**Block-built programmable owl robot**

**Who and why**
- Schools teaching coding to children from eight. They build an owl from our blocks, then program it to sleep in the light and to wake and look round in the dark.
- Middle-priced classroom kit: cost matters, but it must survive several years of classes.
- 20,000 kits a year.

**What it does**
- Has a turning head, two dot-matrix eyes and a light sensor.
- The head turns at least 80° to each side, and from one side to the other within 1 s.
- Whatever turns the head must also serve other models, moving a 30 g limb centred 100 mm from its axis.
- The controller takes at least eight powered outputs and five sensors.

**Size and handling**
- Within 140 × 160 × 190 mm (width, depth, height) with the head at any angle, cables apart.
- Under 450 g with cells.
- Stands on a surface tilted 20°.
- Children build it without tools or glue, and can pick it up by the head.
- A child pushing the edge of the head round with 10 N, anywhere in its travel, breaks nothing.

**Power and safety**
- 4.5 V from AA cells (IEC LR6).
- Cells are reached only with a tool, and no fastener comes loose when they are.
- Cells are changed without taking the owl apart.
- A cell put in backwards does no harm.
- Electric toy safety to IEC 62115. Dry indoor use.

**Must fit**
- Our block range: 20 mm cubes on a 10 mm grid, square studs 7 mm wide and 4.5 mm long, in translucent colours.
- Our accessories' three-way keyed plugs, 2.54 mm pitch.
- Micro-USB leads, and tablets by low-energy radio.

**Open**
- Processes and suppliers.

**Design reasoning**

## What the brief fixes

The limb sets the torque: 0.030 kg × 9.81 × 0.1 m = 0.029 N m. The head needs far less. At an estimated 40 g and 35 mm radius of gyration, reaching 300°/s in 0.1 s takes 0.00005 kg m² × 52 rad/s² = 0.003 N m, and gravity puts no torque on an upright axis.

The child's hand is the hard case: 10 N at an ear tip 61 mm from the neck is 0.6 N m, twenty times the working load.

The grid sets the outside sizes of blocks and boxes. Bodies are 0.1 mm under their module, so that rows close up.

## Where the weight and the drive go

| Choice | Taken | Alternative | Why it loses |
|---|---|---|---|
| Drive | in the body, 20 × 30 × 40 mm | in the head | on the same body, a 40 mm high head lifts the ears from 170 to 190 mm, the limit, and a third cable must turn |
| Battery and controller | side by side, before and behind the perch | stacked | the upper box covers the controller's ports, or locks the battery in |
| Overload | slipping clutch | solid gear train | 0.6 N m puts 0.6 / 0.0072 = 83 N on the last teeth, ten times the load at slip |
| Reduction | four stages | three stages of 5.1:1 | a 51-tooth wheel of module 0.4 is 20.4 mm across; the case has 17.1 mm |

Four cubes form feet 100 × 110 mm apart over their outer corners. Two grid frames lie on them, 20 mm apart. The boxes press onto the frames, and wedges, cubes and half blocks between them carry the perch. Two legs carry the body, which closes round the drive.

By estimate the centre of mass is 70 mm up and 8 mm ahead of the perch. The front feet end 50 mm ahead, so the owl tips at atan(42/70) = 31°.

## A stud that holds and lets go

The stud is 0.03 mm wider than its 6.97 mm socket, over 2.8 mm of its length. Round ribs on the inner webs take up the press. The block tools must be tuned after first shots. Pull-off is estimated at 9 to 52 N, depending on how stiff the socket is; at worst the battery box's four hold 4 × 52 = 208 N, beyond a child's pull. Their press or the ribs must be softened before release.

## The neck drive

- **Motor:** 1.3 mN m stalled, 10,000 rpm at 4.5 V.
- **Gears:** 3.6 × 3.2 × 3.2 × 3.6 = 133:1. At 0.7 efficiency that gives 0.12 N m stalled and 450°/s unloaded. At a lasting 0.04 N m, a third of stall, it turns at 300°/s. Modules grow from 0.25 to 0.4 with the torque.
- **Clutch:** eight fingers on the output shaft sit in notches of the last wheel. Greased, they should slip at about 0.06 N m (0.05 to 0.085 with friction), above the limb's 0.029 and below stall. Dry, they may hold 0.1 N m or more, so the grease is part of the design.
- **Sensing:** the potentiometer is keyed to the output shaft, beyond the clutch, so a slip doesn't lose the head's angle.
- **Bearings:** two plain bores 11.4 mm apart. A 10 N side push at ear height, 30 mm above the upper one, puts 10 × 30 / 11.4 = 26 N on the lower and 36 N on the upper, which bears 36 / (7 × 2.3) = 2.2 MPa.
- **Lower end:** an idle shaft carries a second block, so that a limb can hang on both ends of the axis.
- **Stop:** a lug meets the cover at 95°, 5° beyond the controller's range.

## Cells that come out only with a tool

Three cells lie side by side in an 80 × 50 × 20 mm box. Its door has two captive M2 screws: each is wound through a thread in the door, where its waist then turns freely. Ribs at each plus contact pass the pip but keep a flat end off. A transistor at the controller's inlet blocks reversed supply. A screwed inner cover shuts off switch, fuse and their wires.

The owl's worst current is 0.7 A for the stalled servo, 0.08 A for the eyes and 0.3 A for the 3.3 V rail: 1.08 A. The fuse is rated 1.1 A and holds less when warm, so a larger one or a current limit is still needed.

## Five cables, two of them across the neck

Four flat three-core cables and a twin battery lead run outside the blocks. Only the eyes' cables cross the neck, and loops behind the head give them slack. Moulded strain reliefs hold the eye, sensor and battery cables; the servo's case pinches its own. The battery plug is thicker, with a wide key, and fits only its own well. Unclipped cables are easy to follow in class and easy to snag; clips must be added.

## What 20,000 kits ask of each piece

Fifteen cubes a kit make 300,000 a year, and every socket needs its width within hundredths. That settles moulding for the blocks; the other plastic pieces follow.

| Pieces | Material | Process | What it asks of the shape |
|---|---|---|---|
| 15 cubes, 17 half blocks, 13 wedges | PC: translucent and tough | injection moulding with slides | sockets open straight to a face |
| Grid frames | ABS | injection moulding, edge slides | through sockets narrowest in the middle |
| Servo case and bottom | ABS | injection moulding | draft; posts cored from outside |
| Servo cover and end blocks | PC: they bear a push at the end stops | injection moulding, with slides for the blocks | draft on the cover; the blocks' sockets open straight to a face |
| Gears and shafts | acetal: low friction | injection moulding | no undercuts |
| Eye housings | ABS | injection moulding, ultrasonic weld | ridge that melts |
| Sensor base and cap | PC | injection moulding, ultrasonic weld | ridge that melts |
| Box shells, door, covers, slider | ABS | injection moulding | openings face the rim or the top; one slide, for the USB |
| Cell contacts | nickel-plated spring steel | stamping | one 0.2 mm strip, barbs on its edges |
| Key mat | silicone | rubber moulding | four keys on one cross |
| Circuit boards | FR4 | etched and reflowed | flat, held between mouldings |

Motor, potentiometer, gear pins, switch, fuse, cells, headers, plugs, strain reliefs, inserts and screws are bought.

## From bench to classroom

1. Servo: motor from below; pins, gears, clutch wheel, output shaft and cover from above; then potentiometer, board and bottom from below, and both end blocks.
2. Eyes and sensor: boards in, housings welded. These cannot be repaired.
3. Controller: key mat, board and bottom, four screws.
4. Battery box: inserts, switch, fuse, contacts, wiring cover, slider, cells, door.
5. The child builds feet, frames, controller, the row with the sensor, perch, body and head, presses the battery box on last and plugs in five cables.

For new cells the battery box lifts 10 mm and slides out forwards.

## Check against the brief

| Target | Verdict |
|---|---|
| 140 × 160 × 190 mm | met: about 122 × 141 × 170 mm over the head's whole sweep |
| Under 450 g | met by estimate: 370 g |
| Stands at 20° | tipping met by estimate: 31°; not sliding takes a friction of tan 20° = 0.36, which smooth PC may not give, so the feet need soft pads |
| 80° each way | met by the drive: 90°; the eye cables' slack there is to be worked out |
| Side to side in 1 s | met by calculation: 180 / 300 = 0.6 s, plus about 0.1 s to start |
| 30 g limb at 100 mm | steady lift met by calculation: 0.029 against a lasting 0.04 N m; a start in 0.1 s adds 0.016, which comes close to the clutch's lower limit of 0.05, so the controller must take 0.2 s, which adds 0.008; to be tested |
| 10 N push on the head | within the travel the clutch gives, to be tested with stronger last teeth; at the end stops cover and flats hold by calculation: 34 MPa on the cover and 32 MPa on the flats, where PC stands about 60; the head's one stud takes the same 0.6 N m and has to be worked out; a push against both stops is to be tested |
| No tools or glue | none in the child's build; hand force is open until the studs are softened |
| Picked up by the head | to be tested: 0.33 kg × 9.81 = 3.2 N on one stud, estimated to hold at least 9 N |
| Sleeps in light, wakes in dark | to be tested: the perch lies 20 mm above the sensor and shades it; if too much, the sensor must move |
| Eight outputs, five sensors | ports met: ten and six; supply open: they share the fuse's 1.1 A, so the controller must keep two servos from stalling at a time |
| Block range, plugs, USB, radio | blocks met: 10 mm grid, 7 × 4.5 mm studs; plugs met: three ways at 2.54 mm; USB has its opening, but the socket isn't in the model yet; the radio is still to be chosen and tested |
| 4.5 V, AA cells | met: 3 × 1.5 V |
| Tool to open, no loose fastener, owl stays built | met: only the battery box comes off |
| Reversed cell | ribs and transistor provided; to be tested |
| IEC 62115 | to be tested |
| Several years of classes | to be tested: wear of studs and clutch |
| Middle price | not costed; pieces, tools and labour are to be priced |

At an end stop the clutch cannot help, because the lug is on the output shaft. A lug 4 mm wide that reached 6.8 mm from the axis would put 99 N on 1.6 mm² of the cover, or 61 MPa, and dent ABS. A taller one would hang outside the clutch's fingers and twist at its root. So the lug is 5 mm wide and reaches 7.3 mm, and a rib under the cover lets it bear over its full 1.3 mm of height: 0.6 / 0.0062 = 97 N on 2.83 mm², or 34 MPa.

The turning block's flats are 4 mm long and see about 32 MPa at their edges. At 3 mm they would see 43 MPa, near what ABS stands; beyond 4 mm the block's hub would meet a stud pressed in above it. Cover and end blocks are therefore of PC, which yields at about 60 MPa. A head pushed with 10 N against both stops has still to show that it leaves no damage.

Two parts still need strengthening. At the clutch's upper limit the last gear teeth see an estimated 58 MPa, high for acetal, and 68 MPa if it holds 0.1 N m dry: that pair must be wider or coarser. The battery door may bow by an estimated 0.5 mm at its edge as its four studs let go; it needs stiffer ribs or a third screw.

design.py (build123d, millimetres) builds the pieces and their assembly, and ends with product, the parts list, where each made piece names the folder of its shop programs. Its other words: bodies: what moves as one, the first standing still; joins: how the copies of a body hold; joints: a tree, each at 0 in the pose drawn; holds_by: the pair that keeps a setting, or hand, or load; flexible: thin and springy; stops: copies that meet at the end of a range; couples: gears, screws, belts and cables; cables: drawn only; order: each copy with the way it comes from, and how far; show: about six seconds of the product at work; yearly: how many are made in a year; spec: the ratings, loads, sizes and flows of such a product; drives: what moves each axis. Part 1 of 3:

FILE: design.py
"""Block-built programmable owl: a head that turns on a servo, two dot-matrix eyes and a light sensor."""
import math
from functools import cache

from build123d import *


X, Y, Z = Vector(1, 0, 0), Vector(0, 1, 0), Vector(0, 0, 1)
SIDES = (-1, 1)
DRAFT, SHUT_OFF = 0.6, 4

# ---- Block system
CELL = 10
MODULE = 2 * CELL
GAP = 0.05  # each face lies this far inside the grid, so that rows close up
BLOCK = MODULE - 2 * GAP
HALF = CELL - 2 * GAP
EDGE_R = 0.5
STUD, STUD_H, STUD_BORE, STUD_R, LEAD_IN = 7, 4.5, 3.8, 0.5, 0.3
GRIP, GRIP_L = 0.03, 2.8  # a stud is this much wider than its socket, over this length; block tools are tuned to 0.02
MOUTH = 0.02  # a drafted socket starts this much wider on each side
SOCKET = STUD - GRIP
MID = CELL / 2
NEAR, FAR = MID - SOCKET / 2, MID + SOCKET / 2
WEB = 1.3
RIB_R, RIB_PITCH = NEAR - WEB / 2, 3.2
RIBS = (MID - RIB_PITCH / 2, MID + RIB_PITCH / 2)
END_RIB = 7
SLOPE_RIBS = (9.4, 11.3)  # upright
FIN, FIN_PITCH, FINS, TIP_END, SLOPE_WALL = 1.1, 3, 5, 17, 1.3
SLOPE = MODULE - GAP * math.sqrt(2)
THROAT = SOCKET / math.sqrt(2)
CHAMBER = [(NEAR, -1), (FAR, -1), (FAR, FAR - THROAT), (CELL + THROAT, CELL), (CELL, CELL + THROAT), (FAR - THROAT, FAR), (NEAR, FAR)]
TIP_FLOOR, TIP_ROOF = THROAT + FIN * math.sqrt(2), SLOPE - SLOPE_WALL * math.sqrt(2)
TIP_SLOT = [(FAR + FIN, -1), (TIP_END, -1), (TIP_END, TIP_ROOF - TIP_END), ((TIP_ROOF + TIP_FLOOR) / 2, (TIP_ROOF - TIP_FLOOR) / 2), (FAR + FIN, FAR + FIN - TIP_FLOOR)]
FRAME_CELLS = (4, 11)
FRAME_WINDOW = 8.4

# ---- Where things stand on the grid
FRAME_X, FRAME_Y = 30, 5
FOOT_X, FOOT_YS = 40, (-40, 50)
DECK_Z = MODULE + CELL
POST_X, POST_Z = 25, DECK_Z + MODULE + CELL
PERCH_Z = POST_Z + CELL + MID
LEG_X, LEG_Z = 15, PERCH_Z + MID + CELL
BODY_Z = LEG_Z + CELL
WAIST_Z = BODY_Z + MODULE
NECK_Y, NECK_RANGE = -10, 90
HEAD_LIFT = 0.8  # the servo's thrust ring keeps the head clear of the body
HEAD_Z = WAIST_Z + MODULE + HEAD_LIFT
CROWN_Z = HEAD_Z + CELL + MID
FACE_Y = NECK_Y - 30
EAR_X = 30 + MODULE / math.sqrt(2)
BATTERY_AT, CONTROLLER_AT = Vector(0, -35, DECK_Z), Vector(0, 40, DECK_Z)
SENSOR_AT, SERVO_AT = Vector(0, 0, DECK_Z), Vector(0, NECK_Y, BODY_Z)

# ---- Tapping screws: diameter, length, head diameter, head height; then pilot, clearance and counterbore
SMALL_SCREW, SMALL_PILOT, SMALL_CLEAR, SMALL_SINK = (1.7, 6, 3.2, 1.4), 1.35, 2, 3.5
SWITCH_SCREW = (1.7, 12, 3.2, 1.4)
BOX_SCREW, BOX_PILOT, BOX_CLEAR, BOX_SINK = (2.2, 9.5, 4.2, 1.8), 1.75, 2.6, 4.6

# ---- Servo, about its output axis
CASE_L, CASE_H, CASE_WALL, LID = 30 - 2 * GAP, 40, 1.4, 2.7
CASE_Y = -MID
CASE_LOW, CASE_HIGH = GAP + LID, CASE_H - GAP - LID
POST_R, PILOT_DEPTH, SINK_DEPTH = 1.8, 6, 1.5
CASE_SCREWS = [(x * 7.2, CASE_Y + y * 12.2) for x in SIDES for y in SIDES]
POST_CORE = (20, 2, 3.2)  # a pocket that thins each post between its screws: height, width, depth
POST_CORE_IN = CASE_WALL + POST_CORE[1] / 2
CASE_STUDS = [(-X, MID, 15), (-X, -MID, 25), (X, MID, 15), (X, MID, 25), (-Y, -MID, 15)]  # face, place across, height
PANEL_DEPTH, PANEL_RIB = 0.4, 1.2
FLOOR_Z, FLOOR_T, POCKET = 23.2, 1.3, 2.8
UNDER_FLOOR = FLOOR_Z - FLOOR_T
LIP_T, LIP_PLAY = 1.2, 0.08
FIRST_M, GEAR_M, LAST_M, GEAR_SHIFT, PRESSURE_ANGLE = 0.25, 0.3, 0.4, 0.4, 20  # the teeth grow with the torque
PINION_Z, FIRST_Z, WHEEL_Z, LAST_Z = 10, 36, 32, 36
BACKLASH = 0.2  # in modules, off the wheels' teeth
PIN_PLAY, SHAFT_PLAY, END_PLAY, AIR = 0.06, 0.14, 0.2, 0.4  # the play on a steel pin, round a moulded shaft, and along both; the gap between wheels that overlap
MESH_IN = 0.05  # the last stage is set this much closer, since its load parts the wheels by their play
PIN_D, PIN_L, PIN_Z, PIN_BOSS, COVER_BOSS = 1, 14, 21.4, 2.9, 3.1
PIN_SPAN, LAST_SPAN = GEAR_M * (PINION_Z + WHEEL_Z) / 2, LAST_M * (PINION_Z + LAST_Z) / 2 - MESH_IN
PIN_WAY, MOTOR_WAY = -math.degrees(math.acos(PIN_SPAN / 2 / LAST_SPAN)), -118
PIN_AT = X.rotate(Axis.Z, PIN_WAY) * LAST_SPAN  # first and third gear
SECOND_PIN_AT = PIN_AT - X * PIN_SPAN
MOTOR_AT = PIN_AT + X.rotate(Axis.Z, MOTOR_WAY) * FIRST_M * (PINION_Z + FIRST_Z) / 2
WHEEL_H, THIRD_H, CLUTCH_H = 1.4, 2, 2.8  # widths of the wheels
PINION_AT, FIRST_AT = FLOOR_Z + 0.3, FLOOR_Z + 0.5
SECOND_AT = FIRST_AT + WHEEL_H + AIR
THIRD_AT = SECOND_AT + WHEEL_H + AIR
CLUTCH_AT = THIRD_AT + THIRD_H + AIR
SECOND_TOP, THIRD_TOP = THIRD_AT + THIRD_H, CLUTCH_AT + CLUTCH_H
PINION_H, PINION_TIGHT = FIRST_AT + WHEEL_H - PINION_AT, 0.03  # it ends under the second wheel, and its press keeps it on the motor's shaft
CLUTCH_WEB, CLUTCH_R, DETENT_H, DETENT_EDGE, HUB_R = 1, 5.25, 1.1, 0.4, 3.4
FINGERS, FINGER_W, FINGER_T, NOSE_R, NOSE_W, FLANK, FINGER_PRESS = 8, 2.4, 1, 5.5, 1.6, 50, 0.04
SPIGOT, SPIGOT_L, SOCKET_R, SOCKET_L = 5, 4.2, 3.7, 2.8  # the output's lower bearing
SHAFT_AT = CLUTCH_AT - SPIGOT_L
JOURNAL, DRIVE_FLATS, DRIVE_H = 7, 4.6, 4  # its upper bearing, and the flats above it, as long as a stud in the rotor block allows
COLLAR_H, THRUST_D, THRUST_H = 1.3, 15, HEAD_LIFT + 2 * GAP
COLLAR_AT, JOURNAL_L = CASE_HIGH - END_PLAY, LID + THRUST_H + END_PLAY - COLLAR_H
LUG_R, LUG_W, LUG_ROOM, OVERRUN = 7.3, 5, 7.9, 5
HORN_HUB, HORN_FLOOR = 9.4, 1.2
IDLER_RANGE = 0.5  # the legs stand close to the idle block on both sides
MOTOR_D, MOTOR_FLATS, MOTOR_L, MOTOR_NOSE, MOTOR_TAG, MOTOR_TAGS = 10, 8, 15, 4, 0.8, 7
POT_D, POT_FLATS, POT_H, POT_PITCH, POT_SHAFT, POT_KEY_H = 9, 8, 4.4, 2.5, 2, 3
SHAFT_FLAT = 0.2  # of the diameter
FIRM, PIN_TIGHT, SNUG, ROOM = 0.08, 0.01, 0.04, 0.2  # the press of a pocket and of a 1 mm steel pin; the play of a close fit and of a free one
CRUSH, CRUSH_R = 0.09, 0.5  # the press between ribs or pads, and a rib's radius
POT_AT = UNDER_FLOOR - ROOM
SERVO_BOARD, SERVO_BOARD_Z, THIN_BOARD = (16.7, 26.7), 5, 1
BOARD_RIBS = (-11, 2)
POT_PADS = [(k * POT_PITCH, 2.5) for k in (-1, 0, 1)]
SERVO_PAD_Y = 6.5
TAG_END = SERVO_BOARD_Z - 0.8

# ---- Ultrasonic seams. Eye front and sensor cap stand on the ridge that melts; under the horn they sink by its height, which shuts the seam
DIRECTOR_W, DIRECTOR_H, DIRECTOR_SLOPE = 0.5, 0.3, 30
SEAM_PLAY, SEAM_H = 0.08, 1.4  # the gap beside the locating tongue, which takes the melt, and the height of the eye's tongue

# ---- Eye, from its back
EYE_WALL, EYE_R, BACK_T = 1.1, 0.8, 1.4
EYE_SEAM = GAP + BACK_T
DOTS, DOT_PITCH = 5, 3.6
BAFFLE, BAFFLE_H, BAFFLE_T, EYE_BOARD = 17.3, 2, 1.2, 17.4
EYE_BOARD_Z = CELL - GAP - EYE_WALL - BAFFLE_H - THIN_BOARD
EYE_POST, EYE_POST_D, EYE_PAD_Y = 7.6, 1.8, -6

# ---- Light sensor
CAP_WALL, TONGUE_T, TONGUE_H, SENSOR_BOARD, CAP_RIB = 1.1, 1.1, 2, 17.2, 1.4
SENSOR_BOARD_Z, SENSOR_PAD_X = CELL + TONGUE_H, -4

# ---- Both boxes
BOX_L, BOX_WALL, BOX_R, PLATE_PLAY = 80 - 2 * GAP, 2, 0.8, 0.15
BOX_TOP = MODULE - GAP
CEILING, PLATE_TOP = BOX_TOP - BOX_WALL, GAP + BOX_WALL
BOX_STUD_X, BOSS_D, INNER_T = 25, 4.8, 1.1

# ---- Battery box
BATTERY_W = 50 - 2 * GAP
AA_D, AA_L, AA_PITCH, AA_Z = 14.3, 50.3, 15.3, 10.2  # IEC LR6
AA_X, CRADLE_R, CRADLE_H, CRADLE_PITCH = -1.6, 7.4, 5, 30
AA_PIP, AA_WAYS = 1.2, (1, -1, 1)  # the height of the plus pip; the way in x that each cell points
STRIP_T, STRIP_W, STRIP_R, CLIP_GAP, CLIP_Z, CLIP_BACK, STAND_OFF = 0.2, 6, 0.8, 1.8, 3.6, 6, 1.4
LEAF_W, LEAF_TAPER, BARB, BARB_L = 8.5, (4.5, 6), 0.3, 2  # a contact's leg and bend are wider than its tongue, which narrows between these heights
LEAF_TOP, BACKING = CLIP_Z + CLIP_BACK, CLIP_GAP + STRIP_T + GAP  # the end of the leg, and how far its wall stands behind the tongue's root
LEAF_SLOT, KEEPER, WIRE_NOTCH = 0.5, (2.6, 2), 3
CLIP_LOW = CLIP_Z - STRIP_R - STRIP_T  # the underside of a contact's bend
TONGUE_ROOT, TONGUE_BEND, TIP_BEND, TIP_R, TIP_L, SOLDER_HOLE = 0.5, 12, 30, 1.5, 1.2, 1.4
TONGUE_PRELOAD = 9  # degrees: 1.5 to 4 N on cells of 49.5 to 50.5
TONGUE_L = (STAND_OFF - STRIP_T - (STRIP_R + TIP_R + STRIP_T) * (1 - math.cos(math.radians(TONGUE_BEND)))) / math.sin(math.radians(TONGUE_BEND))
CONTACT_RUN = [(CLIP_BACK, 90, STRIP_R), (CLIP_GAP - 2 * STRIP_R, 90, STRIP_R), (TONGUE_ROOT, -TONGUE_BEND, STRIP_R), (TONGUE_L, TIP_BEND, TIP_R), (TIP_L, 0, 0)]  # straight, bend, radius
BRIDGE_WEB, TOOTH, TOOTH_H, GUARD_Z = 3.5, 1.2, 1.4, 6.5
SIGN, SIGN_X, SIGN_H = (4, 1), 20, 0.3
CONTACT_XS = [AA_X + s * (AA_L / 2 + STAND_OFF) for s in SIDES]
CONTACT_SEATS = [(x, s, s * y, width) for x, s in zip(CONTACT_XS, SIDES) for y, width in ((AA_PITCH, LEAF_W), (-AA_PITCH / 2, LEAF_W + AA_PITCH))]  # a terminal and a bridge at each end
LANE_Y, LANE_H, LANE_ROOM = -22.25, 2.3, 0.5  # the groove that pinches the minus lead, in front of the front cell, and its widening at the contacts' walls
DOOR_SCREW, DOOR_WAIST, INSERT = (2, 8, 4, 1.6), (1.4, 5), (3, 4)  # a captive M2 screw: it is wound through a thread in the door, in which its waist then turns freely
DOOR_SCREWS, DOOR_SINK, DOOR_FLOOR, DOOR_STUD_YS = [(s * 34.3, s * 3.4) for s in SIDES], 2, 1.4, (-10, 10)
DOOR_BOSS, DOOR_TIE, DOOR_RIB_L = 5.6, 3.2, 51
DOOR_RIBS = [(s * y, top) for s in SIDES for y, top in ((AA_PITCH / 2, 7.5), (22.1, 5.5))]  # y, and the height that they reach
COVER_T, COVER_Z, COVER_SEAT, COVER_POST = 1.2, PLATE_TOP + ROOM, 5.2, 4
TAB_W = 13
SWITCH_AT, SWITCH_TRAVEL = Vector(31.5, -11), 3
RECESS, RECESS_FLOOR, SLIDER_T, KNOB, KNOB_H = (8, 20, 1.4), 1.2, 1, 6, 2.2
SWITCH_BODY, SWITCH_EARS, SWITCH_HOLES, SWITCH_LEVER, LEVER_H, SWITCH_PITCH, TAG_L = (5.8, 10.6, 5), (19.5, 0.5), 15, 3, 5, 3, 3  # SS-12F15
SWITCH_BOSS, SWITCH_BOSS_H, SLEEVE, SLEEVE_H = 4, 3.8, 5.6, 4.2
RECESS_UNDER = BOX_TOP - RECESS[2] - RECESS_FLOOR
SWITCH_TOP = RECESS_UNDER - SWITCH_BOSS_H
SWITCH_SCREWS = [SWITCH_AT + Y * side * SWITCH_HOLES / 2 for side in SIDES]
COVER_SCREWS = [*SWITCH_SCREWS, Vector(SWITCH_AT.X, 19.5)]
FUSE_AT, FUSE_BODY, FUSE_PITCH = Vector(35.2, 10.6), (3, 7.4, 7), 5
GROMMET_Y, GROMMET_Z, GROMMET_NECK, GROMMET_D, GROMMET_T = -15, 6.5, 4, 5.6, 1

# ---- Controller
CONTROLLER_W = 60 - 2 * GAP
MAIN_BOARD, MAIN_BOARD_T, MAIN_BOARD_Z = (75, 55), 1.6, 8.4
MAIN_TOP = MAIN_BOARD_Z + MAIN_BOARD_T
MAIN_SCREWS, MAIN_STUD_YS = [(x * 34, y * 24) for x in SIDES for y in SIDES], (-15, 15)
PITCH, PIN, PIN_HOLE, HEADER_H, PIN_UP, PIN_DOWN = 2.54, 0.64, 1, 2.5, 6, 3  # 2.54 mm pin header
PORTS = {"motor 1": (-30, 5, 1, 2), "motor 2": (-16, 5, 1, 2), "outputs 1": (-1, 5, 4, 3), "outputs 2": (15, 5, 4, 3),
         "inputs 1": (-30, -13, 2, 3), "outputs 3": (-16, -13, 2, 3), "inputs 2": (-1, -13, 4, 3), "battery": (33, -15, 1, 2)}  # x, y, plugs, ways
WELL_ROOM, PLUG_H, KEY_W, KEY_L = (1.6, 0.8), 14, 1, 1
BATTERY_PLUG, BATTERY_KEY = (5, 6.4), 3  # too long for a motor port; too thick to stand between the pins or at the wall of any other
RESET_AT, RESET_D = (34.8, 2.4), 2.4
LAMPS, LAMP_D = [(27.5, 1.5), (21, -12), (21, -17.5), (10.5, -17.5)], 1.5
KEYS_AT, KEY_PITCH, KEY, KEY_PROUD, KEY_PLAY, MAT_T, STEM_D, TACT_H = Vector(26, 16), 6.3, 4.8, 1, 0.2, 1, 3, 2.6
KEYS = [KEYS_AT + way * KEY_PITCH for way in (X, Y, -X, -Y)]
USB_Y, USB_WINDOW, USB_SLOT, USB_Z = -4, (11.2, 9), (8.4, 3.4), MAIN_TOP + 1.3  # USB micro-B plug: a recess for its largest grip, 10.6 x 8.5, and a slot for its shell

# ---- Cables
CORE_D, CORE_PITCH, WIRE_D, LEAD_D = 1.2, 1.27, 0.8, 1.1
CABLE_SLOT = (4.4, 1)  # where the servo's case and bottom pinch its cable
BUSHING_NECK, BUSHING_RIM, FLANGE_T = (5.6, 3), 0.9, 1.5
SQUEEZE, BOOT_L, BOOT_TAPER = 0.2, 3, 14  # a strain relief is this much smaller than its cable, and larger than its hole
CORE_HOLE, SENSOR_PADS = 0.6, [(SENSOR_PAD_X, k * CORE_PITCH) for k in (-1, 0, 1)]


def facing(origin, x_dir, z_dir):
    return Plane(origin, x_dir=x_dir, z_dir=z_dir)


def stand(origin, x_dir=X, z_dir=Z):
    return Location(facing(origin, x_dir, z_dir))


def level(z):
    return Plane.XY.offset(z)


# ================================================================ Blocks
@cache
def stud():
    """Hollow square stud on z = 0."""
    with BuildPart() as part:
        with BuildSketch():
            RectangleRounded(STUD, STUD, STUD_R)
        extrude(amount=STUD_H)
        tip = part.faces().sort_by(Axis.Z)[-1]
        chamfer(tip.edges(), LEAD_IN - GAP, STUD_H - GRIP_L, reference=tip)
        with BuildSketch(level(STUD_H)):
            Rectangle(STUD_BORE, STUD_BORE)
        extrude(amount=-STUD_H, taper=1, mode=Mode.SUBTRACT)
    return part.part


def stud_on(point, way):
    return stand(point, Z if abs(way.X) else X, way) * stud()


@cache
def face_socket(both=True):
    """Socket in the first quarter of a square face, with two ribs on one web or on both."""
    with BuildSketch() as sketch:
        with Locations((WEB / 2, WEB / 2)):
            Rectangle(FAR - WEB / 2, FAR - WEB / 2, align=Align.MIN)
        with Locations(*[(r, WEB / 2) for r in RIBS], *[(WEB / 2, r) for r in RIBS if both]):
            Circle(RIB_R, mode=Mode.SUBTRACT)
    return sketch.sketch


@cache
def edge_socket():
    """Socket in the right half of a narrow face, with two ribs on the web."""
    with BuildSketch() as sketch:
        with Locations((WEB / 2, 0)):
            Rectangle(FAR - WEB / 2, SOCKET, align=(Align.MIN, Align.CENTER))
        with Locations(*[(WEB / 2, r - MID) for r in RIBS]):
            Circle(RIB_R, mode=Mode.SUBTRACT)
    return sketch.sketch


def side_plane(quarter):
    """The web's face that the side of this quarter turn looks at; quarter 0 is -y."""
    return Plane.XZ.rotated((0, 0, 90 * quarter)).offset(WEB / 2)


def end_ribs(quarter, z):
    """Where two upright ribs stand at the far end of that side's right-hand socket."""
    return [Vector(r, -WEB / 2, z).rotate(Axis.Z, 90 * quarter) for r in RIBS]


def make_cube():
    """One stud and thirteen sockets: two in each side, four below, one beside the stud."""
    socket, window, peg = face_socket(), face_socket(both=False), stud_on((MID, MID, BLOCK / 2), Z)
    with BuildPart() as cube:
        Box(BLOCK, BLOCK, BLOCK)
        fillet(cube.edges(), EDGE_R)
        for quarter in range(4):
            with BuildSketch(side_plane(quarter)):
                add(socket, rotation=90)
                add(socket, rotation=270)
            extrude(amount=CELL, mode=Mode.SUBTRACT)
        with BuildSketch(level(-FAR)):
            with PolarLocations(0, 4):
                add(window)
        extrude(amount=-NEAR, mode=Mode.SUBTRACT)
        with BuildSketch(level(FAR)):
            add(socket, rotation=180)
        extrude(amount=NEAR, mode=Mode.SUBTRACT)
        with Locations(*[p for quarter in range(4) for p in end_ribs(quarter, (END_RIB - BLOCK) / 2)]):
            Cylinder(RIB_R, END_RIB)
        add(peg)
    return cube.part


@cache
def half_block(edges=(0, 1, 2, 3), above=(0, 2), below=(0, 2), turn=0):
    """Half a cube, lying flat. Quarters that open to their edge, upward and downward; turn 180 takes the left-hand sockets."""
    edge, face = edge_socket(), face_socket(both=bool(turn))
    with BuildPart() as half:
        Box(BLOCK, BLOCK, HALF)
        fillet(half.edges(), EDGE_R)
        for quarter in edges:
            with BuildSketch(side_plane(quarter)):
                add(edge, rotation=turn)
            extrude(amount=CELL, mode=Mode.SUBTRACT)
        for side, quarters in ((1, above), (-1, below)):
            for quarter in quarters:
                with BuildSketch(level(side * SOCKET / 2)):
                    add(face, rotation=90 * quarter - 90)
                extrude(amount=side * NEAR, mode=Mode.SUBTRACT)
        if not turn:
            with Locations(*[p for quarter in above for p in end_ribs(quarter, 0)]):
                Cylinder(RIB_R, HALF)
    return half.part


def make_half_a():
    """Stud on the face, in place of a socket."""
    body, peg = half_block(below=(0,)), stud_on((-MID, MID, -HALF / 2), -Z)
    with BuildPart() as half:
        add([body, peg])
    return half.part


def make_half_b():
    """Stud on the edge; the quarter behind it is cored from the face."""
    body, socket, peg = half_block(edges=(0, 2, 3)), face_socket(), stud_on((BLOCK / 2, MID, 0), X)
    with BuildPart() as half:
        add([body, peg])
        with BuildSketch(level(-HALF / 2)):
            add(socket)
            offset(amount=MOUTH, kind=Kind.INTERSECTION)
        extrude(amount=(HALF + SOCKET) / 2, taper=DRAFT, mode=Mode.SUBTRACT)
    return half.part


def make_half_c():
    """Stud on the face, beside both sockets."""
    body, peg = half_block(), stud_on((MID, MID, HALF / 2), Z)
    with BuildPart() as half:
        add([body, peg])
    return half.part


def make_half_d():
    """A stud on each of two opposite edges"""
    body, pegs = half_block(), [stud_on((s * BLOCK / 2, -s * MID, 0), X * s) for s in SIDES]
    with BuildPart() as half:
        add([body, *pegs])
    return half.part


def make_wedge():
    """Half a cube, cut on the diagonal. The square corner runs along x; both tips are cored between fins."""
    edge, peg = edge_socket(), stud_on((-MID, GAP, MID), -Y)
    with BuildPart() as chambers:
        for side in SIDES:
            with BuildSketch(Plane.YZ.offset(side * WEB / 2)):
                Polygon(*CHAMBER, align=None)
            extrude(amount=side * (FAR - WEB / 2), dir=X)
        with Locations(*[(side * WEB / 2, y) for side in SIDES for y in RIBS + SLOPE_RIBS]):
            Cylinder(RIB_R, 2 * MODULE, mode=Mode.SUBTRACT)
    with BuildPart() as wedge:
        with BuildSketch(Plane.YZ):
            Polygon((GAP, GAP), (SLOPE - GAP, GAP), (GAP, SLOPE - GAP), align=None)
        extrude(amount=BLOCK / 2, both=True)
        fillet(wedge.edges(), EDGE_R)
        add(chambers.part, mode=Mode.SUBTRACT)
        with BuildSketch(*[Plane.YZ.offset((k - FINS / 2) * FIN_PITCH) for k in range(FINS + 1)]):
            Polygon(*TIP_SLOT, align=None)
            Polygon(*[(z, y) for y, z in reversed(TIP_SLOT)], align=None)
        extrude(amount=(FIN_PITCH - FIN) / 2, both=True, mode=Mode.SUBTRACT)
        with BuildSketch(facing((0, NEAR, MID), X, -Y)):
            add(edge)
        extrude(amount=NEAR, mode=Mode.SUBTRACT)
        with Locations((-CELL, MID, MID)):
            Box(2 * NEAR, SOCKET, SOCKET, mode=Mode.SUBTRACT)
        add(peg)
    return wedge.part


@cache
def frame_cell(rim_x, rim_y):
    """Room of one through socket, narrowest in the middle. A side that is the frame's rim (-1 or 1) has no ribs."""
    inner = MID - WEB / 2
    (x0, x1), (y0, y1) = [[s * (SOCKET / 2 + MOUTH if s == rim else inner) for s in SIDES] for rim in (rim_x, rim_y)]
    with BuildPart() as cell:
        with BuildSketch(level(-HALF / 2)):
            Polygon((x0, y0), (x1, y0), (x1, y1), (x0, y1), align=None)
            with Locations(*[(s * inner, r - MID) for s in SIDES if s != rim_x for r in RIBS], *[(r - MID, s * inner) for s in SIDES if s != rim_y for r in RIBS]):
                Circle(RIB_R - MOUTH, mode=Mode.SUBTRACT)
        extrude(amount=HALF / 2, taper=DRAFT)
        mirror(about=Plane.XY)
    return cell.part


FRAME_XS, FRAME_YS = [[(k - (n - 1) / 2) * CELL for k in range(n)] for n in FRAME_CELLS]
FRAME_W, FRAME_L = [n * CELL - 2 * GAP for n in FRAME_CELLS]
FRAME_WINDOWS = [facing((s * FRAME_W / 2, y, 0), Y, X * s) for s in SIDES for y in FRAME_YS[1:-1]] + [facing((x, s * FRAME_L / 2, 0), X, Y * s) for s in SIDES for x in FRAME_XS[1:-1]]
WINDOW_DEPTH = NEAR + GAP


def frame_cells():
    rim = lambda v, row: (v == row[-1]) - (v == row[0])
    return [Pos(x, y) * frame_cell(rim(x, FRAME_XS), rim(y, FRAME_YS)) for x in FRAME_XS for y in FRAME_YS]


def make_frame():
    """Grid plate: through sockets, and a socket in the rim of each cell but the corners."""
    cells = frame_cells()
    with BuildPart() as frame:
        Box(FRAME_W, FRAME_L, HALF)
        fillet(frame.edges(), EDGE_R)
        with BuildSketch(*FRAME_WINDOWS):
            Rectangle(FRAME_WINDOW, SOCKET)
            with GridLocations(CELL - WEB, RIB_PITCH, 2, 2):
                Circle(RIB_R, mode=Mode.SUBTRACT)
        extrude(amount=-WINDOW_DEPTH, mode=Mode.SUBTRACT)
        add(cells, mode=Mode.SUBTRACT)
    return frame.part


# ================================================================ Servo
def flatted(diameter, flats):
    """A circle with two flats square to y."""
    with BuildSketch() as sketch:
        Circle(diameter / 2)
        Rectangle(2 * diameter, flats, mode=Mode.INTERSECT)
    return sketch.sketch


def keyed(diameter):
    """A circle with one flat, as on the shafts of motor and potentiometer."""
    with BuildSketch() as sketch:
        Circle(diameter / 2)
        with Locations((0, diameter * (1 - SHAFT_FLAT))):
            Rectangle(2 * diameter, diameter, mode=Mode.SUBTRACT)
    return sketch.sketch


def pinched(diameter):
    """A free bore for such a shaft, with a pad across from the flat that presses the two flats together."""
    with BuildSketch() as sketch:
        Circle((diameter + SNUG) / 2)
        with Locations((0, -diameter * SHAFT_FLAT / 2)):
            Rectangle(2 * diameter, diameter * (1 - SHAFT_FLAT) - CRUSH, mode=Mode.INTERSECT)
    return sketch.sketch


@cache
def teeth(count, module):
    """Involute spur teeth, the first on +x. Pinions are shifted out and wheels in by as much."""
    shift, thin = (GEAR_SHIFT, 0) if count == PINION_Z else (-GEAR_SHIFT, BACKLASH)
    angle, pitch_r = math.radians(PRESSURE_ANGLE), module * count / 2
    base_r, tip_r, root_r = pitch_r * math.cos(angle), pitch_r + module * (1 + shift), pitch_r - module * (1.25 - shift)
    involute = lambda a: math.tan(a) - a
    thickness = module * (math.pi / 2 + 2 * shift * math.tan(angle) - thin)
    spread = lambda r: thickness / (2 * pitch_r) + involute(angle) - involute(math.acos(min(1, base_r / r)))
    flank, edges = [base_r, (base_r + tip_r) / 2, tip_r], []
    for k in range(count):
        at = lambda r, side, tooth=k: (X * r).rotate(Axis.Z, 360 * tooth / count + side * math.degrees(spread(r)))
        for side in SIDES:
            edges += [Edge.make_line(at(root_r, side), at(base_r, side)), Edge.make_three_point_arc(*[at(r, side) for r in flank])]
        edges += [Edge.make_line(at(tip_r, -1), at(tip_r, 1)), Edge.make_line(at(root_r, 1), at(root_r, -1, k + 1))]
    return Face(Wire(edges))


def meshed(wheel_turn, wheel_teeth, way):
    """The turn of a pinion that stands in this direction from a wheel, with its teeth in the wheel's gaps."""
    return way + 180 - (180 - (way - wheel_turn) * wheel_teeth) / PINION_Z


THIRD_TURN = meshed(0, LAST_Z, PIN_WAY)
SECOND_TURN = meshed(THIRD_TURN, WHEEL_Z, 180)
FIRST_TURN = meshed(SECOND_TURN, WHEEL_Z, 0)
MOTOR_TURN = meshed(FIRST_TURN, FIRST_Z, MOTOR_WAY)


def compound_gear(count, width, height, wheel_module=GEAR_M, pinion_module=GEAR_M):
    wheel, pinion = teeth(count, wheel_module), teeth(PINION_Z, pinion_module)
    with BuildPart() as gear:
        extrude(wheel, amount=width, dir=Z)
        extrude(Pos(0, 0, width) * pinion, amount=height - width, dir=Z)
        Hole((PIN_D + PIN_PLAY) / 2)
    return gear.part


def make_first_gear():
    return compound_gear(FIRST_Z, WHEEL_H, THIRD_AT - FIRST_AT, wheel_module=FIRST_M)


def make_second_gear():
    return compound_gear(WHEEL_Z, WHEEL_H, SECOND_TOP - SECOND_AT)


def make_third_gear():
    return compound_gear(WHEEL_Z, THIRD_H, THIRD_TOP - THIRD_AT, pinion_module=LAST_M)


def make_motor_pinion():
    outline, bore = teeth(PINION_Z, FIRST_M), keyed(PIN_D - PINION_TIGHT)
    with BuildPart() as pinion:
        extrude(outline, amount=PINION_H, dir=Z)
        extrude(bore, amount=PINION_H, mode=Mode.SUBTRACT)
    return pinion.part


def finger_section(sunk=0.0, beyond=0.0):
    """A clutch finger on +x, with a flank on each side of its nose; a notch is the same, sunk toward the axis and carried on beyond the nose."""
    slope = math.tan(math.radians(FLANK))
    side = [(NOSE_R - FINGER_T, FINGER_W / 2), (NOSE_R - slope * (FINGER_W - NOSE_W) / 2, FINGER_W / 2), (NOSE_R + beyond, NOSE_W / 2 - beyond / slope)]
    with BuildSketch() as section:
        Polygon(*[(x - sunk, -y) for x, y in side], *[(x - sunk, y) for x, y in reversed(side)], align=None)
    return section.sketch


def make_clutch_wheel():
    """The last wheel runs on the output shaft. Its cup has a notch for each finger, and a cone that leads them in; greased, they climb out at about 0.06 N m."""
    outline, notch, cone = teeth(LAST_Z, LAST_M), finger_section(FINGER_PRESS, FINGER_PRESS + GAP), CLUTCH_H - CLUTCH_WEB - DETENT_H
    with BuildPart() as wheel:
        extrude(outline, amount=CLUTCH_H, dir=Z)
        with BuildSketch(level(CLUTCH_WEB)) as cup:
            Circle(CLUTCH_R)
            with PolarLocations(0, FINGERS):
                add(notch)
            fillet([corner for corner in cup.vertices() if math.hypot(corner.X, corner.Y) < CLUTCH_R + GAP], DETENT_EDGE)
        extrude(amount=CLUTCH_H, mode=Mode.SUBTRACT)
        with Locations((0, 0, CLUTCH_H - cone / 2)):
            Cone(CLUTCH_R - GAP, NOSE_R + ROOM, cone, mode=Mode.SUBTRACT)
        with BuildSketch():
            Circle(HUB_R)
        extrude(amount=CLUTCH_H)
        Hole((SPIGOT + SHAFT_PLAY) / 2)
    return wheel.part


@cache
def make_idler_shaft():
    """Collar on z = 0, journal, and the flats that carry a rotor block. It turns freely in the servo's bottom."""
    drive = flatted(JOURNAL, DRIVE_FLATS)
    with BuildPart() as shaft:
        with BuildSketch():
            Circle(NOSE_R)
        extrude(amount=COLLAR_H)
        with BuildSketch(level(COLLAR_H)):
            Circle(JOURNAL / 2)
        extrude(amount=JOURNAL_L)
        extrude(level(COLLAR_H + JOURNAL_L) * drive, amount=DRIVE_H)
        chamfer(shaft.faces().sort_by(Axis.Z)[-1].edges(), LEAD_IN)
        with Locations((0, 0, COLLAR_H + JOURNAL_L + DRIVE_H)):
            Hole(SMALL_PILOT / 2, PILOT_DEPTH)
    return shaft.part


def make_output_shaft():
    """Above its collar it is like the idler shaft, and has the stop lug. Below hang the clutch's fingers, and the spigot that carries the last wheel and runs in the case."""
    top, finger, key = make_idler_shaft(), finger_section(), pinched(POT_SHAFT)
    shoulder, foot = THIRD_TOP + END_PLAY - COLLAR_AT, SHAFT_AT - COLLAR_AT
    with BuildPart() as shaft:
        add(top)
        with BuildSketch():
            with Locations((0, HUB_R)):
                Rectangle(LUG_W, LUG_R - HUB_R, align=(Align.CENTER, Align.MIN))
        extrude(amount=COLLAR_H)
        with BuildSketch():
            Circle(HUB_R)
        extrude(amount=shoulder, taper=DRAFT)
        with BuildSketch(level(shoulder)):
            Circle(SPIGOT / 2)
        extrude(amount=foot - shoulder)
        chamfer(shaft.faces().sort_by(Axis.Z)[0].edges(), LEAD_IN)
        with BuildSketch():
            with PolarLocations(0, FINGERS):
                add(finger)
            Circle(NOSE_R, mode=Mode.INTERSECT)
        extrude(amount=CLUTCH_AT + CLUTCH_WEB + END_PLAY - COLLAR_AT)
        extrude(level(foot) * key, amount=POT_KEY_H + AIR, mode=Mode.SUBTRACT)
        with BuildSketch(level(foot + POT_KEY_H + AIR)):
            with Locations((0, -POT_SHAFT * SHAFT_FLAT / 2)):
                Circle(POT_SHAFT * (1 - SHAFT_FLAT) / 2 - CRUSH)
        extrude(amount=shoulder - foot - AIR, taper=DRAFT, mode=Mode.SUBTRACT)
    return shaft.part


def make_rotor_block():
    """White half block for each end of the servo's axis: the driven one above, the idle one below."""
    body, drive = half_block(above=(0, 1, 2, 3), below=(), turn=180), flatted(JOURNAL + SNUG, DRIVE_FLATS + SNUG)
    seat = DRIVE_H + HORN_FLOOR - HALF / 2
    with BuildPart() as block:
        add(body)
        with BuildSketch(level(-SOCKET / 2)):
            Rectangle(HORN_HUB, HORN_HUB)
        extrude(amount=seat + SOCKET / 2)
        extrude(level(-HALF / 2) * drive, amount=DRIVE_H, mode=Mode.SUBTRACT)
        with Locations((0, 0, HALF / 2)):
            CounterBoreHole(SMALL_CLEAR / 2, SMALL_SINK / 2, HALF / 2 - seat)
    return block.part


def case_room(play=0.0):
    """The inside of the servo's case, between its four screw posts."""
    with BuildSketch() as room:
        with Locations((0, CASE_Y)):
            Rectangle(BLOCK - 2 * (CASE_WALL + play), CASE_L - 2 * (CASE_WALL + play))
        for x, y in CASE_SCREWS:
            with Locations((x + math.copysign(POST_R, x), y + math.copysign(POST_R, y))):
                RectangleRounded(4 * POST_R + 2 * play, 4 * POST_R + 2 * play, POST_R + play, mode=Mode.SUBTRACT)
    return room.sketch


CLAMP_Z = SERVO_BOARD_Z - (CORE_D + CABLE_SLOT[1]) / 2
POST_CORES = [plane for s in SIDES for plane in (facing((s * BLOCK / 2, CASE_Y - CASE_L / 2 + POST_CORE_IN, CASE_H / 2), Z, X * s),
                                                  facing((s * (BLOCK / 2 - POST_CORE_IN), CASE_Y + CASE_L / 2, CASE_H / 2), Z, Y))]


def case_face(way, across, z):
    """A place on one of the case's four sides."""
    return Vector(way.X * BLOCK / 2, across, z) if way.X else Vector(across, CASE_Y + way.Y * CASE_L / 2, z)


def case_panels():
    """The sunk fields between the ribs of the sides, one for each cell of the grid without a stud or the cable: plane, height, width."""
    rows = [(max(z - MID + PANEL_RIB / 2, CASE_LOW + PANEL_RIB), min(z + MID - PANEL_RIB / 2, CASE_HIGH - PANEL_RIB), z) for z in range(CELL // 2, CASE_H, CELL)]
    sides = [(X * side, CASE_Y, CASE_L, 3) for side in SIDES] + [(Y * side, 0, BLOCK, 2) for side in SIDES]
    for way, middle, length, count in sides:
        for place in [(k - (count - 1) / 2) * CELL for k in range(count)]:
            start, end = max(place - MID + PANEL_RIB / 2, CASE_WALL - length / 2), min(place + MID - PANEL_RIB / 2, length / 2 - CASE_WALL)
            for low, high, z in rows:
                if (way, middle + place, z) not in CASE_STUDS and (way, z) != (Y, MID):
                    yield facing(case_face(way, middle + (start + end) / 2, (low + high) / 2), Z, way), high - low, end - start


def make_servo_case():
    """Gear room and the output's lower bearing above the floor; motor, potentiometer and board below it; ribs and studs outside."""
    room, mouth = case_room(), UNDER_FLOOR - POCKET
    pockets = [(MOTOR_AT, MOTOR_D - FIRM, MOTOR_FLATS - FIRM), (Vector(), POT_D + 2 * ROOM, POT_FLATS + 2 * ROOM)]
    seats = [Pos(at + Z * mouth) * flatted(diameter, flats) for at, diameter, flats in pockets]
    leads = [Pos(at + Z * mouth) * flatted(diameter + 2 * LEAD_IN, flats + 2 * LEAD_IN) for at, diameter, flats in pockets]
    pegs = [stud_on(case_face(way, across, z), way) for way, across, z in CASE_STUDS]
    with BuildPart() as case:
        with BuildSketch(level(CASE_LOW)):
            with Locations((0, CASE_Y)):
                RectangleRounded(BLOCK, CASE_L, EDGE_R)
        extrude(amount=CASE_HIGH - CASE_LOW)
        extrude(facing(Z * CASE_LOW, -X, -Z) * room, amount=CASE_LOW - UNDER_FLOOR, taper=DRAFT, mode=Mode.SUBTRACT)
        extrude(level(CASE_HIGH) * room, amount=FLOOR_Z - CASE_HIGH, taper=DRAFT, mode=Mode.SUBTRACT)
        with BuildSketch(level(UNDER_FLOOR)):  # pockets for the motor and the potentiometer, and the pins' bosses
            with Locations((0, MOTOR_AT.Y)):
                Rectangle(BLOCK - CASE_WALL, MOTOR_FLATS + 2 * INNER_T)
            Circle(POT_D / 2 + ROOM + INNER_T)
            with Locations(PIN_AT, SECOND_PIN_AT):
                Circle(PIN_BOSS / 2)
        extrude(amount=-POCKET)
        extrude([seat.face() for seat in seats], amount=POCKET, mode=Mode.SUBTRACT)
        extrude([lead.face() for lead in leads], amount=2 * LEAD_IN, taper=30, mode=Mode.SUBTRACT)
        with BuildSketch(level(UNDER_FLOOR)):  # ribs that hold the board down
            with Locations(*[(side * (BLOCK / 2 - CASE_WALL - INNER_T / 2), y) for side in SIDES for y in BOARD_RIBS]):
                Rectangle(2 * INNER_T, 1.5 * INNER_T)
        extrude(amount=SERVO_BOARD_Z + THIN_BOARD + ROOM - UNDER_FLOOR, taper=DRAFT)
        for at, top in ((PIN_AT, FIRST_AT), (SECOND_PIN_AT, SECOND_AT)):  # seats of the pins and of their lowest gears
            with Locations(at + Z * (FLOOR_Z + top) / 2):
                Cylinder(PIN_BOSS / 2, top - FLOOR_Z)
            with Locations(at + Z * top):
                Hole((PIN_D - PIN_TIGHT) / 2, top - PIN_Z)
        with BuildSketch(level(FLOOR_Z)):  # the last wheel lies on the end of the lower bearing
            Circle(SOCKET_R)
        extrude(amount=CLUTCH_AT - FLOOR_Z, taper=DRAFT)
        Hole((SPIGOT + SHAFT_PLAY) / 2)
        with BuildSketch(level(UNDER_FLOOR)):
            Circle(SPIGOT / 2 + ROOM)
        extrude(amount=CLUTCH_AT - SOCKET_L - UNDER_FLOOR, taper=DRAFT, mode=Mode.SUBTRACT)
        with Locations(MOTOR_AT):
            Hole(MOTOR_NOSE / 2 + GAP)
        with BuildSketch(*[facing((x, y, z), X, way) for x, y in CASE_SCREWS for z, way in ((CASE_LOW, Z), (CASE_HIGH, -Z))]):
            Circle(SMALL_PILOT / 2 + SNUG)
        extrude(amount=PILOT_DEPTH, taper=DRAFT, mode=Mode.SUBTRACT)
        with BuildSketch(*POST_CORES):
            Rectangle(*POST_CORE[:2])
        extrude(amount=-POST_CORE[2], mode=Mode.SUBTRACT)
        for plane, height, width in case_panels():
            with Locations(plane):
                Box(height, width, 2 * PANEL_DEPTH, mode=Mode.SUBTRACT)
        with Locations((0, CELL, CASE_LOW)):
            Box(CABLE_SLOT[0], 4 * CASE_WALL, 2 * (CLAMP_Z + CABLE_SLOT[1] - CASE_LOW), mode=Mode.SUBTRACT)
        add(pegs)
    return case.part


def case_lid(lip_height):
    """A lid on z = 0 to LID. Outside: sunk screw holes, and a thrust ring round the bearing. Inside: the collar's recess, and lips that locate it in the case."""
    inside_w, inside_l = BLOCK - 2 * (CASE_WALL + LIP_PLAY), CASE_L - 2 * (CASE_WALL + LIP_PLAY)
    with BuildPart() as lid:
        with BuildSketch():
            with Locations((0, CASE_Y)):
                RectangleRounded(BLOCK, CASE_L, EDGE_R)
        extrude(amount=LID)
        chamfer(lid.faces().sort_by(Axis.Z)[0].edges(), LEAD_IN)
        with BuildSketch(level(LID)):
            with Locations((0, CASE_Y)):
                with GridLocations(inside_w - LIP_T, 0, 2, 1):
                    Rectangle(LIP_T, MODULE)
                with GridLocations(8, inside_l - LIP_T, 2, 2):
                    Rectangle(2.4, LIP_T)
        extrude(amount=lip_height)
        with Locations(*[facing((x, y, 0), X, -Z) for x, y in CASE_SCREWS]):
            CounterBoreHole(SMALL_CLEAR / 2, SMALL_SINK / 2, SINK_DEPTH)
        with BuildSketch():
            Circle(THRUST_D / 2)
        extrude(amount=-THRUST_H)
        with Locations((0, 0, LID)):
            CounterBoreHole((JOURNAL + SHAFT_PLAY) / 2, NOSE_R + ROOM, COLLAR_H)
    return lid.part


def make_servo_bottom():
    """Its lips carry the board, its tongue pinches the cable, and the idler shaft runs in it."""
    plate = case_lid(SERVO_BOARD_Z - CASE_LOW)
    with BuildPart() as bottom:
        add(plate)
        with BuildSketch(level(LID)):
            with Locations((0, CASE_Y + CASE_L / 2)):
                Rectangle(CABLE_SLOT[0] - 2 * ROOM, CASE_WALL, align=(Align.CENTER, Align.MAX))
        extrude(amount=CLAMP_Z - CASE_LOW)
    return bottom.part


def make_servo_cover():
    """Outer face down. It has the output's upper bearing, a boss over each pin's gears, and an arc whose ends stop the lug."""
    plate = case_lid(LIP_T)
    with BuildPart() as cover:
        add(plate)
        with BuildSketch(level(LID)):  # a rib, so that the lug meets its stops over its full height
            Circle(LUG_ROOM - GAP)
            Circle(NOSE_R + ROOM, mode=Mode.SUBTRACT)
        extrude(amount=LIP_T)
        with BuildSketch(level(LID + LIP_T)):  # the lug's way, through rib and lips into the lid
            Rectangle(BLOCK, CELL, align=(Align.CENTER, Align.MIN))
            for side in SIDES:
                Rectangle(LUG_W, CELL, side * (NECK_RANGE + OVERRUN), (Align.CENTER, Align.MIN))
            Circle(LUG_ROOM, mode=Mode.INTERSECT)
        extrude(amount=-LIP_T - COLLAR_H, mode=Mode.SUBTRACT)
        for pin, top in ((PIN_AT, THIRD_TOP), (SECOND_PIN_AT, SECOND_TOP)):
            at, boss = Vector(-pin.X, pin.Y), CASE_HIGH - top - END_PLAY
            with BuildSketch(level(LID)):
                with Locations(at):
                    Circle(COVER_BOSS / 2)
            extrude(amount=boss, taper=DRAFT)
            with Locations(at + Z * (LID + boss)):
                CounterSinkHole((PIN_D + SNUG) / 2, PIN_D / 2 + ROOM, boss + PIN_Z + PIN_L + AIR - CASE_HIGH, 60)
    return cover.part


MOTOR_TAG_AT = [MOTOR_AT + X * side * MOTOR_TAGS / 2 for side in SIDES]
BOARD_NOTCH = 3.2


def make_servo_board():
    with BuildPart() as board:
        with BuildSketch():
            with Locations((0, CASE_Y)):
                Rectangle(*SERVO_BOARD)
                with GridLocations(*SERVO_BOARD, 2, 2):
                    RectangleRounded(2 * BOARD_NOTCH, 2 * BOARD_NOTCH, 1, mode=Mode.SUBTRACT)
            with Locations(*MOTOR_TAG_AT, *POT_PADS):
                Circle(PIN_HOLE / 2, mode=Mode.SUBTRACT)
        extrude(amount=THIN_BOARD)
    return board.part


def make_motor():
    """Flat M20 can; the front face is z = 0, and both tags reach through the board."""
    can, tag_l = flatted(MOTOR_D, MOTOR_FLATS), UNDER_FLOOR - MOTOR_L - TAG_END
    with BuildPart() as motor:
        extrude(can, amount=-MOTOR_L)
        Cylinder(MOTOR_NOSE / 2, 2 * THIN_BOARD)
        with Locations((0, 0, -MOTOR_L - tag_l / 2)):
            with GridLocations(MOTOR_TAGS, 0, 2, 1):
                Cylinder(MOTOR_TAG / 2, tag_l)
        with Locations((0, 0, THIN_BOARD)):
            Hole((PIN_D + SNUG) / 2, MOTOR_L - 1)
    return motor.part


def make_motor_shaft():
    """The pinion stops on the end of the flat."""
    key, shoulder = keyed(PIN_D), PINION_AT - UNDER_FLOOR
    with BuildPart() as shaft:
        with BuildSketch(level(2 - MOTOR_L)):
            Circle(PIN_D / 2)
        extrude(amount=MOTOR_L - 2 + shoulder)
        extrude(level(shoulder) * key, amount=PINION_H)
        chamfer(shaft.faces().sort_by(Axis.Z)[-1].edges(), 0.1)
    return shaft.part


def make_potentiometer():
    """The front face is z = 0. It rides on its shaft, clear of its pocket; its long pins give sideways and keep it from turning, so that it takes none of the head's loads."""
    can, leg = flatted(POT_D, POT_FLATS), POT_AT - POT_H - TAG_END
    with BuildPart() as pot:
        extrude(can, amount=-POT_H)
        with Locations(*[(x, y, -POT_H - leg / 2) for x, y in POT_PADS]):
            Cylinder(MOTOR_TAG / 2, leg)
        Hole((POT_SHAFT + SNUG) / 2, POT_H - 1)
    return pot.part


def make_potentiometer_shaft():
    key, shoulder = keyed(POT_SHAFT), SHAFT_AT - AIR - POT_AT
    with BuildPart() as shaft:
        with BuildSketch(level(1 - POT_H)):
            Circle(POT_SHAFT / 2)
        extrude(amount=POT_H - 1 + shoulder)
        extrude(level(shoulder) * key, amount=POT_KEY_H + AIR)
        chamfer(shaft.faces().sort_by(Axis.Z)[-1].edges(), LEAD_IN)
    return shaft.part


def make_gear_pin():
    with BuildPart() as pin:
        Cylinder(PIN_D / 2, PIN_L, align=(Align.CENTER, Align.CENTER, Align.MIN))
        chamfer(pin.edges().filter_by(GeomType.CIRCLE), 0.1)
    return pin.part


def make_screw(diameter, length, head, height, waist=None):
    """Pan head with a cross recess: a tapping screw, or with a waist (diameter, length) a captive machine screw."""
    if waist:
        shank = [(0.4 * diameter, -length), (diameter / 2, 0.1 * diameter - length), (diameter / 2, -waist[1]), (waist[0] / 2, -waist[1]), (waist[0] / 2, 0)]
    else:
        shank = [(diameter / 10, -length), (diameter / 2, 0.8 * diameter - length), (diameter / 2, 0)]
    with BuildPart() as screw:
        with BuildSketch(Plane.XZ):
            Polygon((0, -length), *shank, (head / 2, 0), (head / 2, 0.6 * height), (head / 3, height), (0, height), align=None)
        revolve(axis=Axis.Z)
        with BuildSketch(level(height)):
            Rectangle(head / 2, head / 8)
            Rectangle(head / 8, head / 2)
        extrude(amount=-height / 2, mode=Mode.SUBTRACT)
    return screw.part


# ================================================================ Eyes and light sensor
def shell(length, width, bottom, top, wall, radius):
    """A drafted cup, open downward, with rounded edges."""
    with BuildPart() as cup:
        with BuildSketch(level(bottom)):
            Rectangle(length, width)
        extrude(amount=top - bottom, taper=DRAFT)
        fillet(cup.edges().filter_by_position(Axis.Z, bottom + 1, top + GAP), radius)
        with BuildSketch(level(bottom)):
            Rectangle(length - 2 * wall, width - 2 * wall)
        extrude(amount=top - bottom - wall, taper=DRAFT, mode=Mode.SUBTRACT)
    return cup.part


def director(size, z):
    """The energy director of an ultrasonic seam: a square ridge of this outer size on z."""
    with BuildPart() as ridge:
        with BuildSketch(level(z)):
            RectangleRounded(size, size, EYE_R)
        extrude(amount=DIRECTOR_H, taper=DIRECTOR_SLOPE)
        with BuildSketch(level(z)):
            RectangleRounded(size - 2 * DIRECTOR_W, size - 2 * DIRECTOR_W, EYE_R - DIRECTOR_W)
        extrude(amount=DIRECTOR_H, taper=-DIRECTOR_SLOPE, mode=Mode.SUBTRACT)
    return ridge.part


def make_eye_front():
    """The dots glow through its plain face; the back is welded on its rim."""
    return shell(BLOCK, BLOCK, EYE_SEAM, CELL - GAP, EYE_WALL, EYE_R)


def make_eye_baffle():
    """Crossed bars that keep the dots apart"""
    with BuildPart() as baffle:
        with BuildSketch():
            with GridLocations(DOT_PITCH, 0, DOTS - 1, 1):
                Rectangle(BAFFLE_T, BAFFLE)
            with GridLocations(0, DOT_PITCH, 1, DOTS - 1):
                Rectangle(BAFFLE, BAFFLE_T)
        extrude(amount=BAFFLE_H)
    return baffle.part


def square_board(size):
    with BuildPart() as board:
        with BuildSketch():
            RectangleRounded(size, size, EDGE_R)
        extrude(amount=THIN_BOARD)
    return board.part


def make_eye_board():
    return square_board(EYE_BOARD)


def make_eye_back():
    """A tongue locates it in the front, on whose rim its energy director melts. Four posts then keep the board at the baffle"""
    tongue, peg = BLOCK - 2 * (EYE_WALL + SEAM_PLAY), stud_on((-MID, MID, GAP), -Z)
    ridge = director(BLOCK - EYE_WALL + DIRECTOR_W, EYE_SEAM)
    with BuildPart() as back:
        with BuildSketch(level(GAP)):
            RectangleRounded(BLOCK, BLOCK, EYE_R)
        extrude(amount=BACK_T)
        chamfer(back.faces().sort_by(Axis.Z)[0].edges(), LEAD_IN)
        with BuildSketch(level(EYE_SEAM)):
            Rectangle(tongue, tongue)
            Rectangle(2 * EYE_POST, 2 * EYE_POST, mode=Mode.SUBTRACT)
            with Locations((0, EYE_PAD_Y)):
                Rectangle(BUSHING_NECK[0] + 2 * (BUSHING_RIM + ROOM), CELL, mode=Mode.SUBTRACT)
        extrude(amount=SEAM_H, taper=DRAFT)
        with BuildSketch(level(EYE_SEAM)):
            with GridLocations(2 * EYE_POST, 2 * EYE_POST, 2, 2):
                Circle(EYE_POST_D / 2)
        extrude(amount=EYE_BOARD_Z - ROOM - EYE_SEAM, taper=1)
        with BuildSketch(level(GAP)):
            with Locations((0, EYE_PAD_Y)):
                SlotOverall(*BUSHING_NECK)
        extrude(amount=BACK_T, mode=Mode.SUBTRACT)
        add([ridge, peg])
    return back.part

def make_sensor_base():
    """White cup with a stud on its side. A tongue locates the cap, on whose rim the shoulder's energy director melts"""
    tongue, peg = BLOCK - 2 * (CAP_WALL + SEAM_PLAY), stud_on((BLOCK / 2, -MID, MID), X)
    ridge = director(BLOCK - CAP_WALL + DIRECTOR_W, CELL)
    with BuildPart() as base:
        with BuildSketch(level(GAP)):
            RectangleRounded(BLOCK, BLOCK, EDGE_R)
        extrude(amount=CELL - GAP)
        with BuildSketch(level(CELL)):
            Rectangle(tongue, tongue)
        extrude(amount=TONGUE_H, taper=DRAFT)
        chamfer(base.faces().sort_by(Axis.Z)[-1].edges(), LEAD_IN)
        with BuildSketch(level(SENSOR_BOARD_Z)):
            RectangleRounded(tongue - 2 * TONGUE_T, tongue - 2 * TONGUE_T, EDGE_R)
        extrude(amount=GAP + BACK_T - SENSOR_BOARD_Z, taper=DRAFT, mode=Mode.SUBTRACT)
        with BuildSketch():
            with Locations((SENSOR_PAD_X, 0)):
                SlotOverall(*BUSHING_NECK, rotation=90)
        extrude(amount=MID, mode=Mode.SUBTRACT)
        add([ridge, peg])
    return base.part


def make_sensor_cap():
    """Smoked window. Ribs in its corners hold the board down"""
    cup, top = shell(BLOCK, BLOCK, 0, CELL - GAP, CAP_WALL, EDGE_R), CELL - GAP - CAP_WALL
    with BuildPart() as cap:
        add(cup)
        with BuildSketch(level(top)):
            with GridLocations(BLOCK - 2 * CAP_WALL - CAP_RIB / 2, BLOCK - 2 * CAP_WALL - CAP_RIB / 2, 2, 2):
                Rectangle(CAP_RIB, CAP_RIB)
        extrude(amount=TONGUE_H + THIN_BOARD + ROOM - top, taper=DRAFT)
    return cap.part


def make_bushing():
    """Strain relief, moulded on a flat cable before its plug is fitted. It is pushed out through a wall on z = 0 until its boot snaps clear; its flange takes a pull"""
    length, width = BUSHING_NECK
    with BuildPart() as bushing:
        with BuildSketch():
            SlotOverall(length + SQUEEZE, width + SQUEEZE)
        extrude(amount=BACK_T)
        with BuildSketch(level(BACK_T)):
            SlotOverall(length + 2 * BUSHING_RIM, width + 2 * BUSHING_RIM)
        extrude(amount=FLANGE_T)
        with BuildSketch():
            SlotOverall(length + BUSHING_RIM, width + BUSHING_RIM)
        extrude(amount=-BOOT_L, taper=BOOT_TAPER)
        with BuildSketch():
            SlotOverall(2 * CORE_PITCH + CORE_D - SQUEEZE, CORE_D - SQUEEZE)
        extrude(amount=MID, both=True, mode=Mode.SUBTRACT)
    return bushing.part


def make_sensor_board():
    plain = square_board(SENSOR_BOARD)
    with BuildPart() as board:
        add(plain)
        with Locations(*SENSOR_PADS):
            Hole(CORE_HOLE / 2)
    return board.part


# ================================================================ Battery box
def bottom_plate(width, stud_ys):
    """The plate that closes a box, with four studs for the frames"""
    pegs = [stud_on((side * BOX_STUD_X, y, GAP), -Z) for side in SIDES for y in stud_ys]
    with BuildPart() as plate:
        with BuildSketch(level(GAP)):
            RectangleRounded(BOX_L - 2 * (BOX_WALL + PLATE_PLAY), width - 2 * (BOX_WALL + PLATE_PLAY), EDGE_R)
        extrude(amount=BOX_WALL)
        add(pegs)
    return plate.part


DOOR_SEAT = GAP + DOOR_SINK + DOOR_WAIST[1]
AA_YS = (AA_PITCH, 0, -AA_PITCH)
CRADLE_XS = [AA_X + side * CRADLE_PITCH / 2 for side in SIDES]
SLIDER_L = RECESS[1] - SWITCH_TRAVEL - 2 * END_PLAY


def ribbed(length, width):
    """A socket that stands clear of what it holds, but for a rib on each side."""
    with BuildSketch() as socket:
        Rectangle(length + 2 * ROOM, width + 2 * ROOM)
        with Locations(*[way * side * ((size - CRUSH) / 2 + CRUSH_R) for way, size in ((X, length), (Y, width)) for side in SIDES]):
            Circle(CRUSH_R, mode=Mode.SUBTRACT)
    return socket.sketch


def grommet_notch():
    """On the right end's face; it widens toward the rim."""
    with BuildSketch(Plane.YZ.offset(BOX_L / 2)) as notch:
        with Locations((GROMMET_Y, GROMMET_Z)):
            Circle(GROMMET_NECK / 2)
            Trapezoid(GROMMET_NECK + 2 * GROMMET_Z * math.tan(math.radians(SHUT_OFF)), GROMMET_Z, 90 - SHUT_OFF, align=(Align.CENTER, Align.MAX))
    return notch.sketch
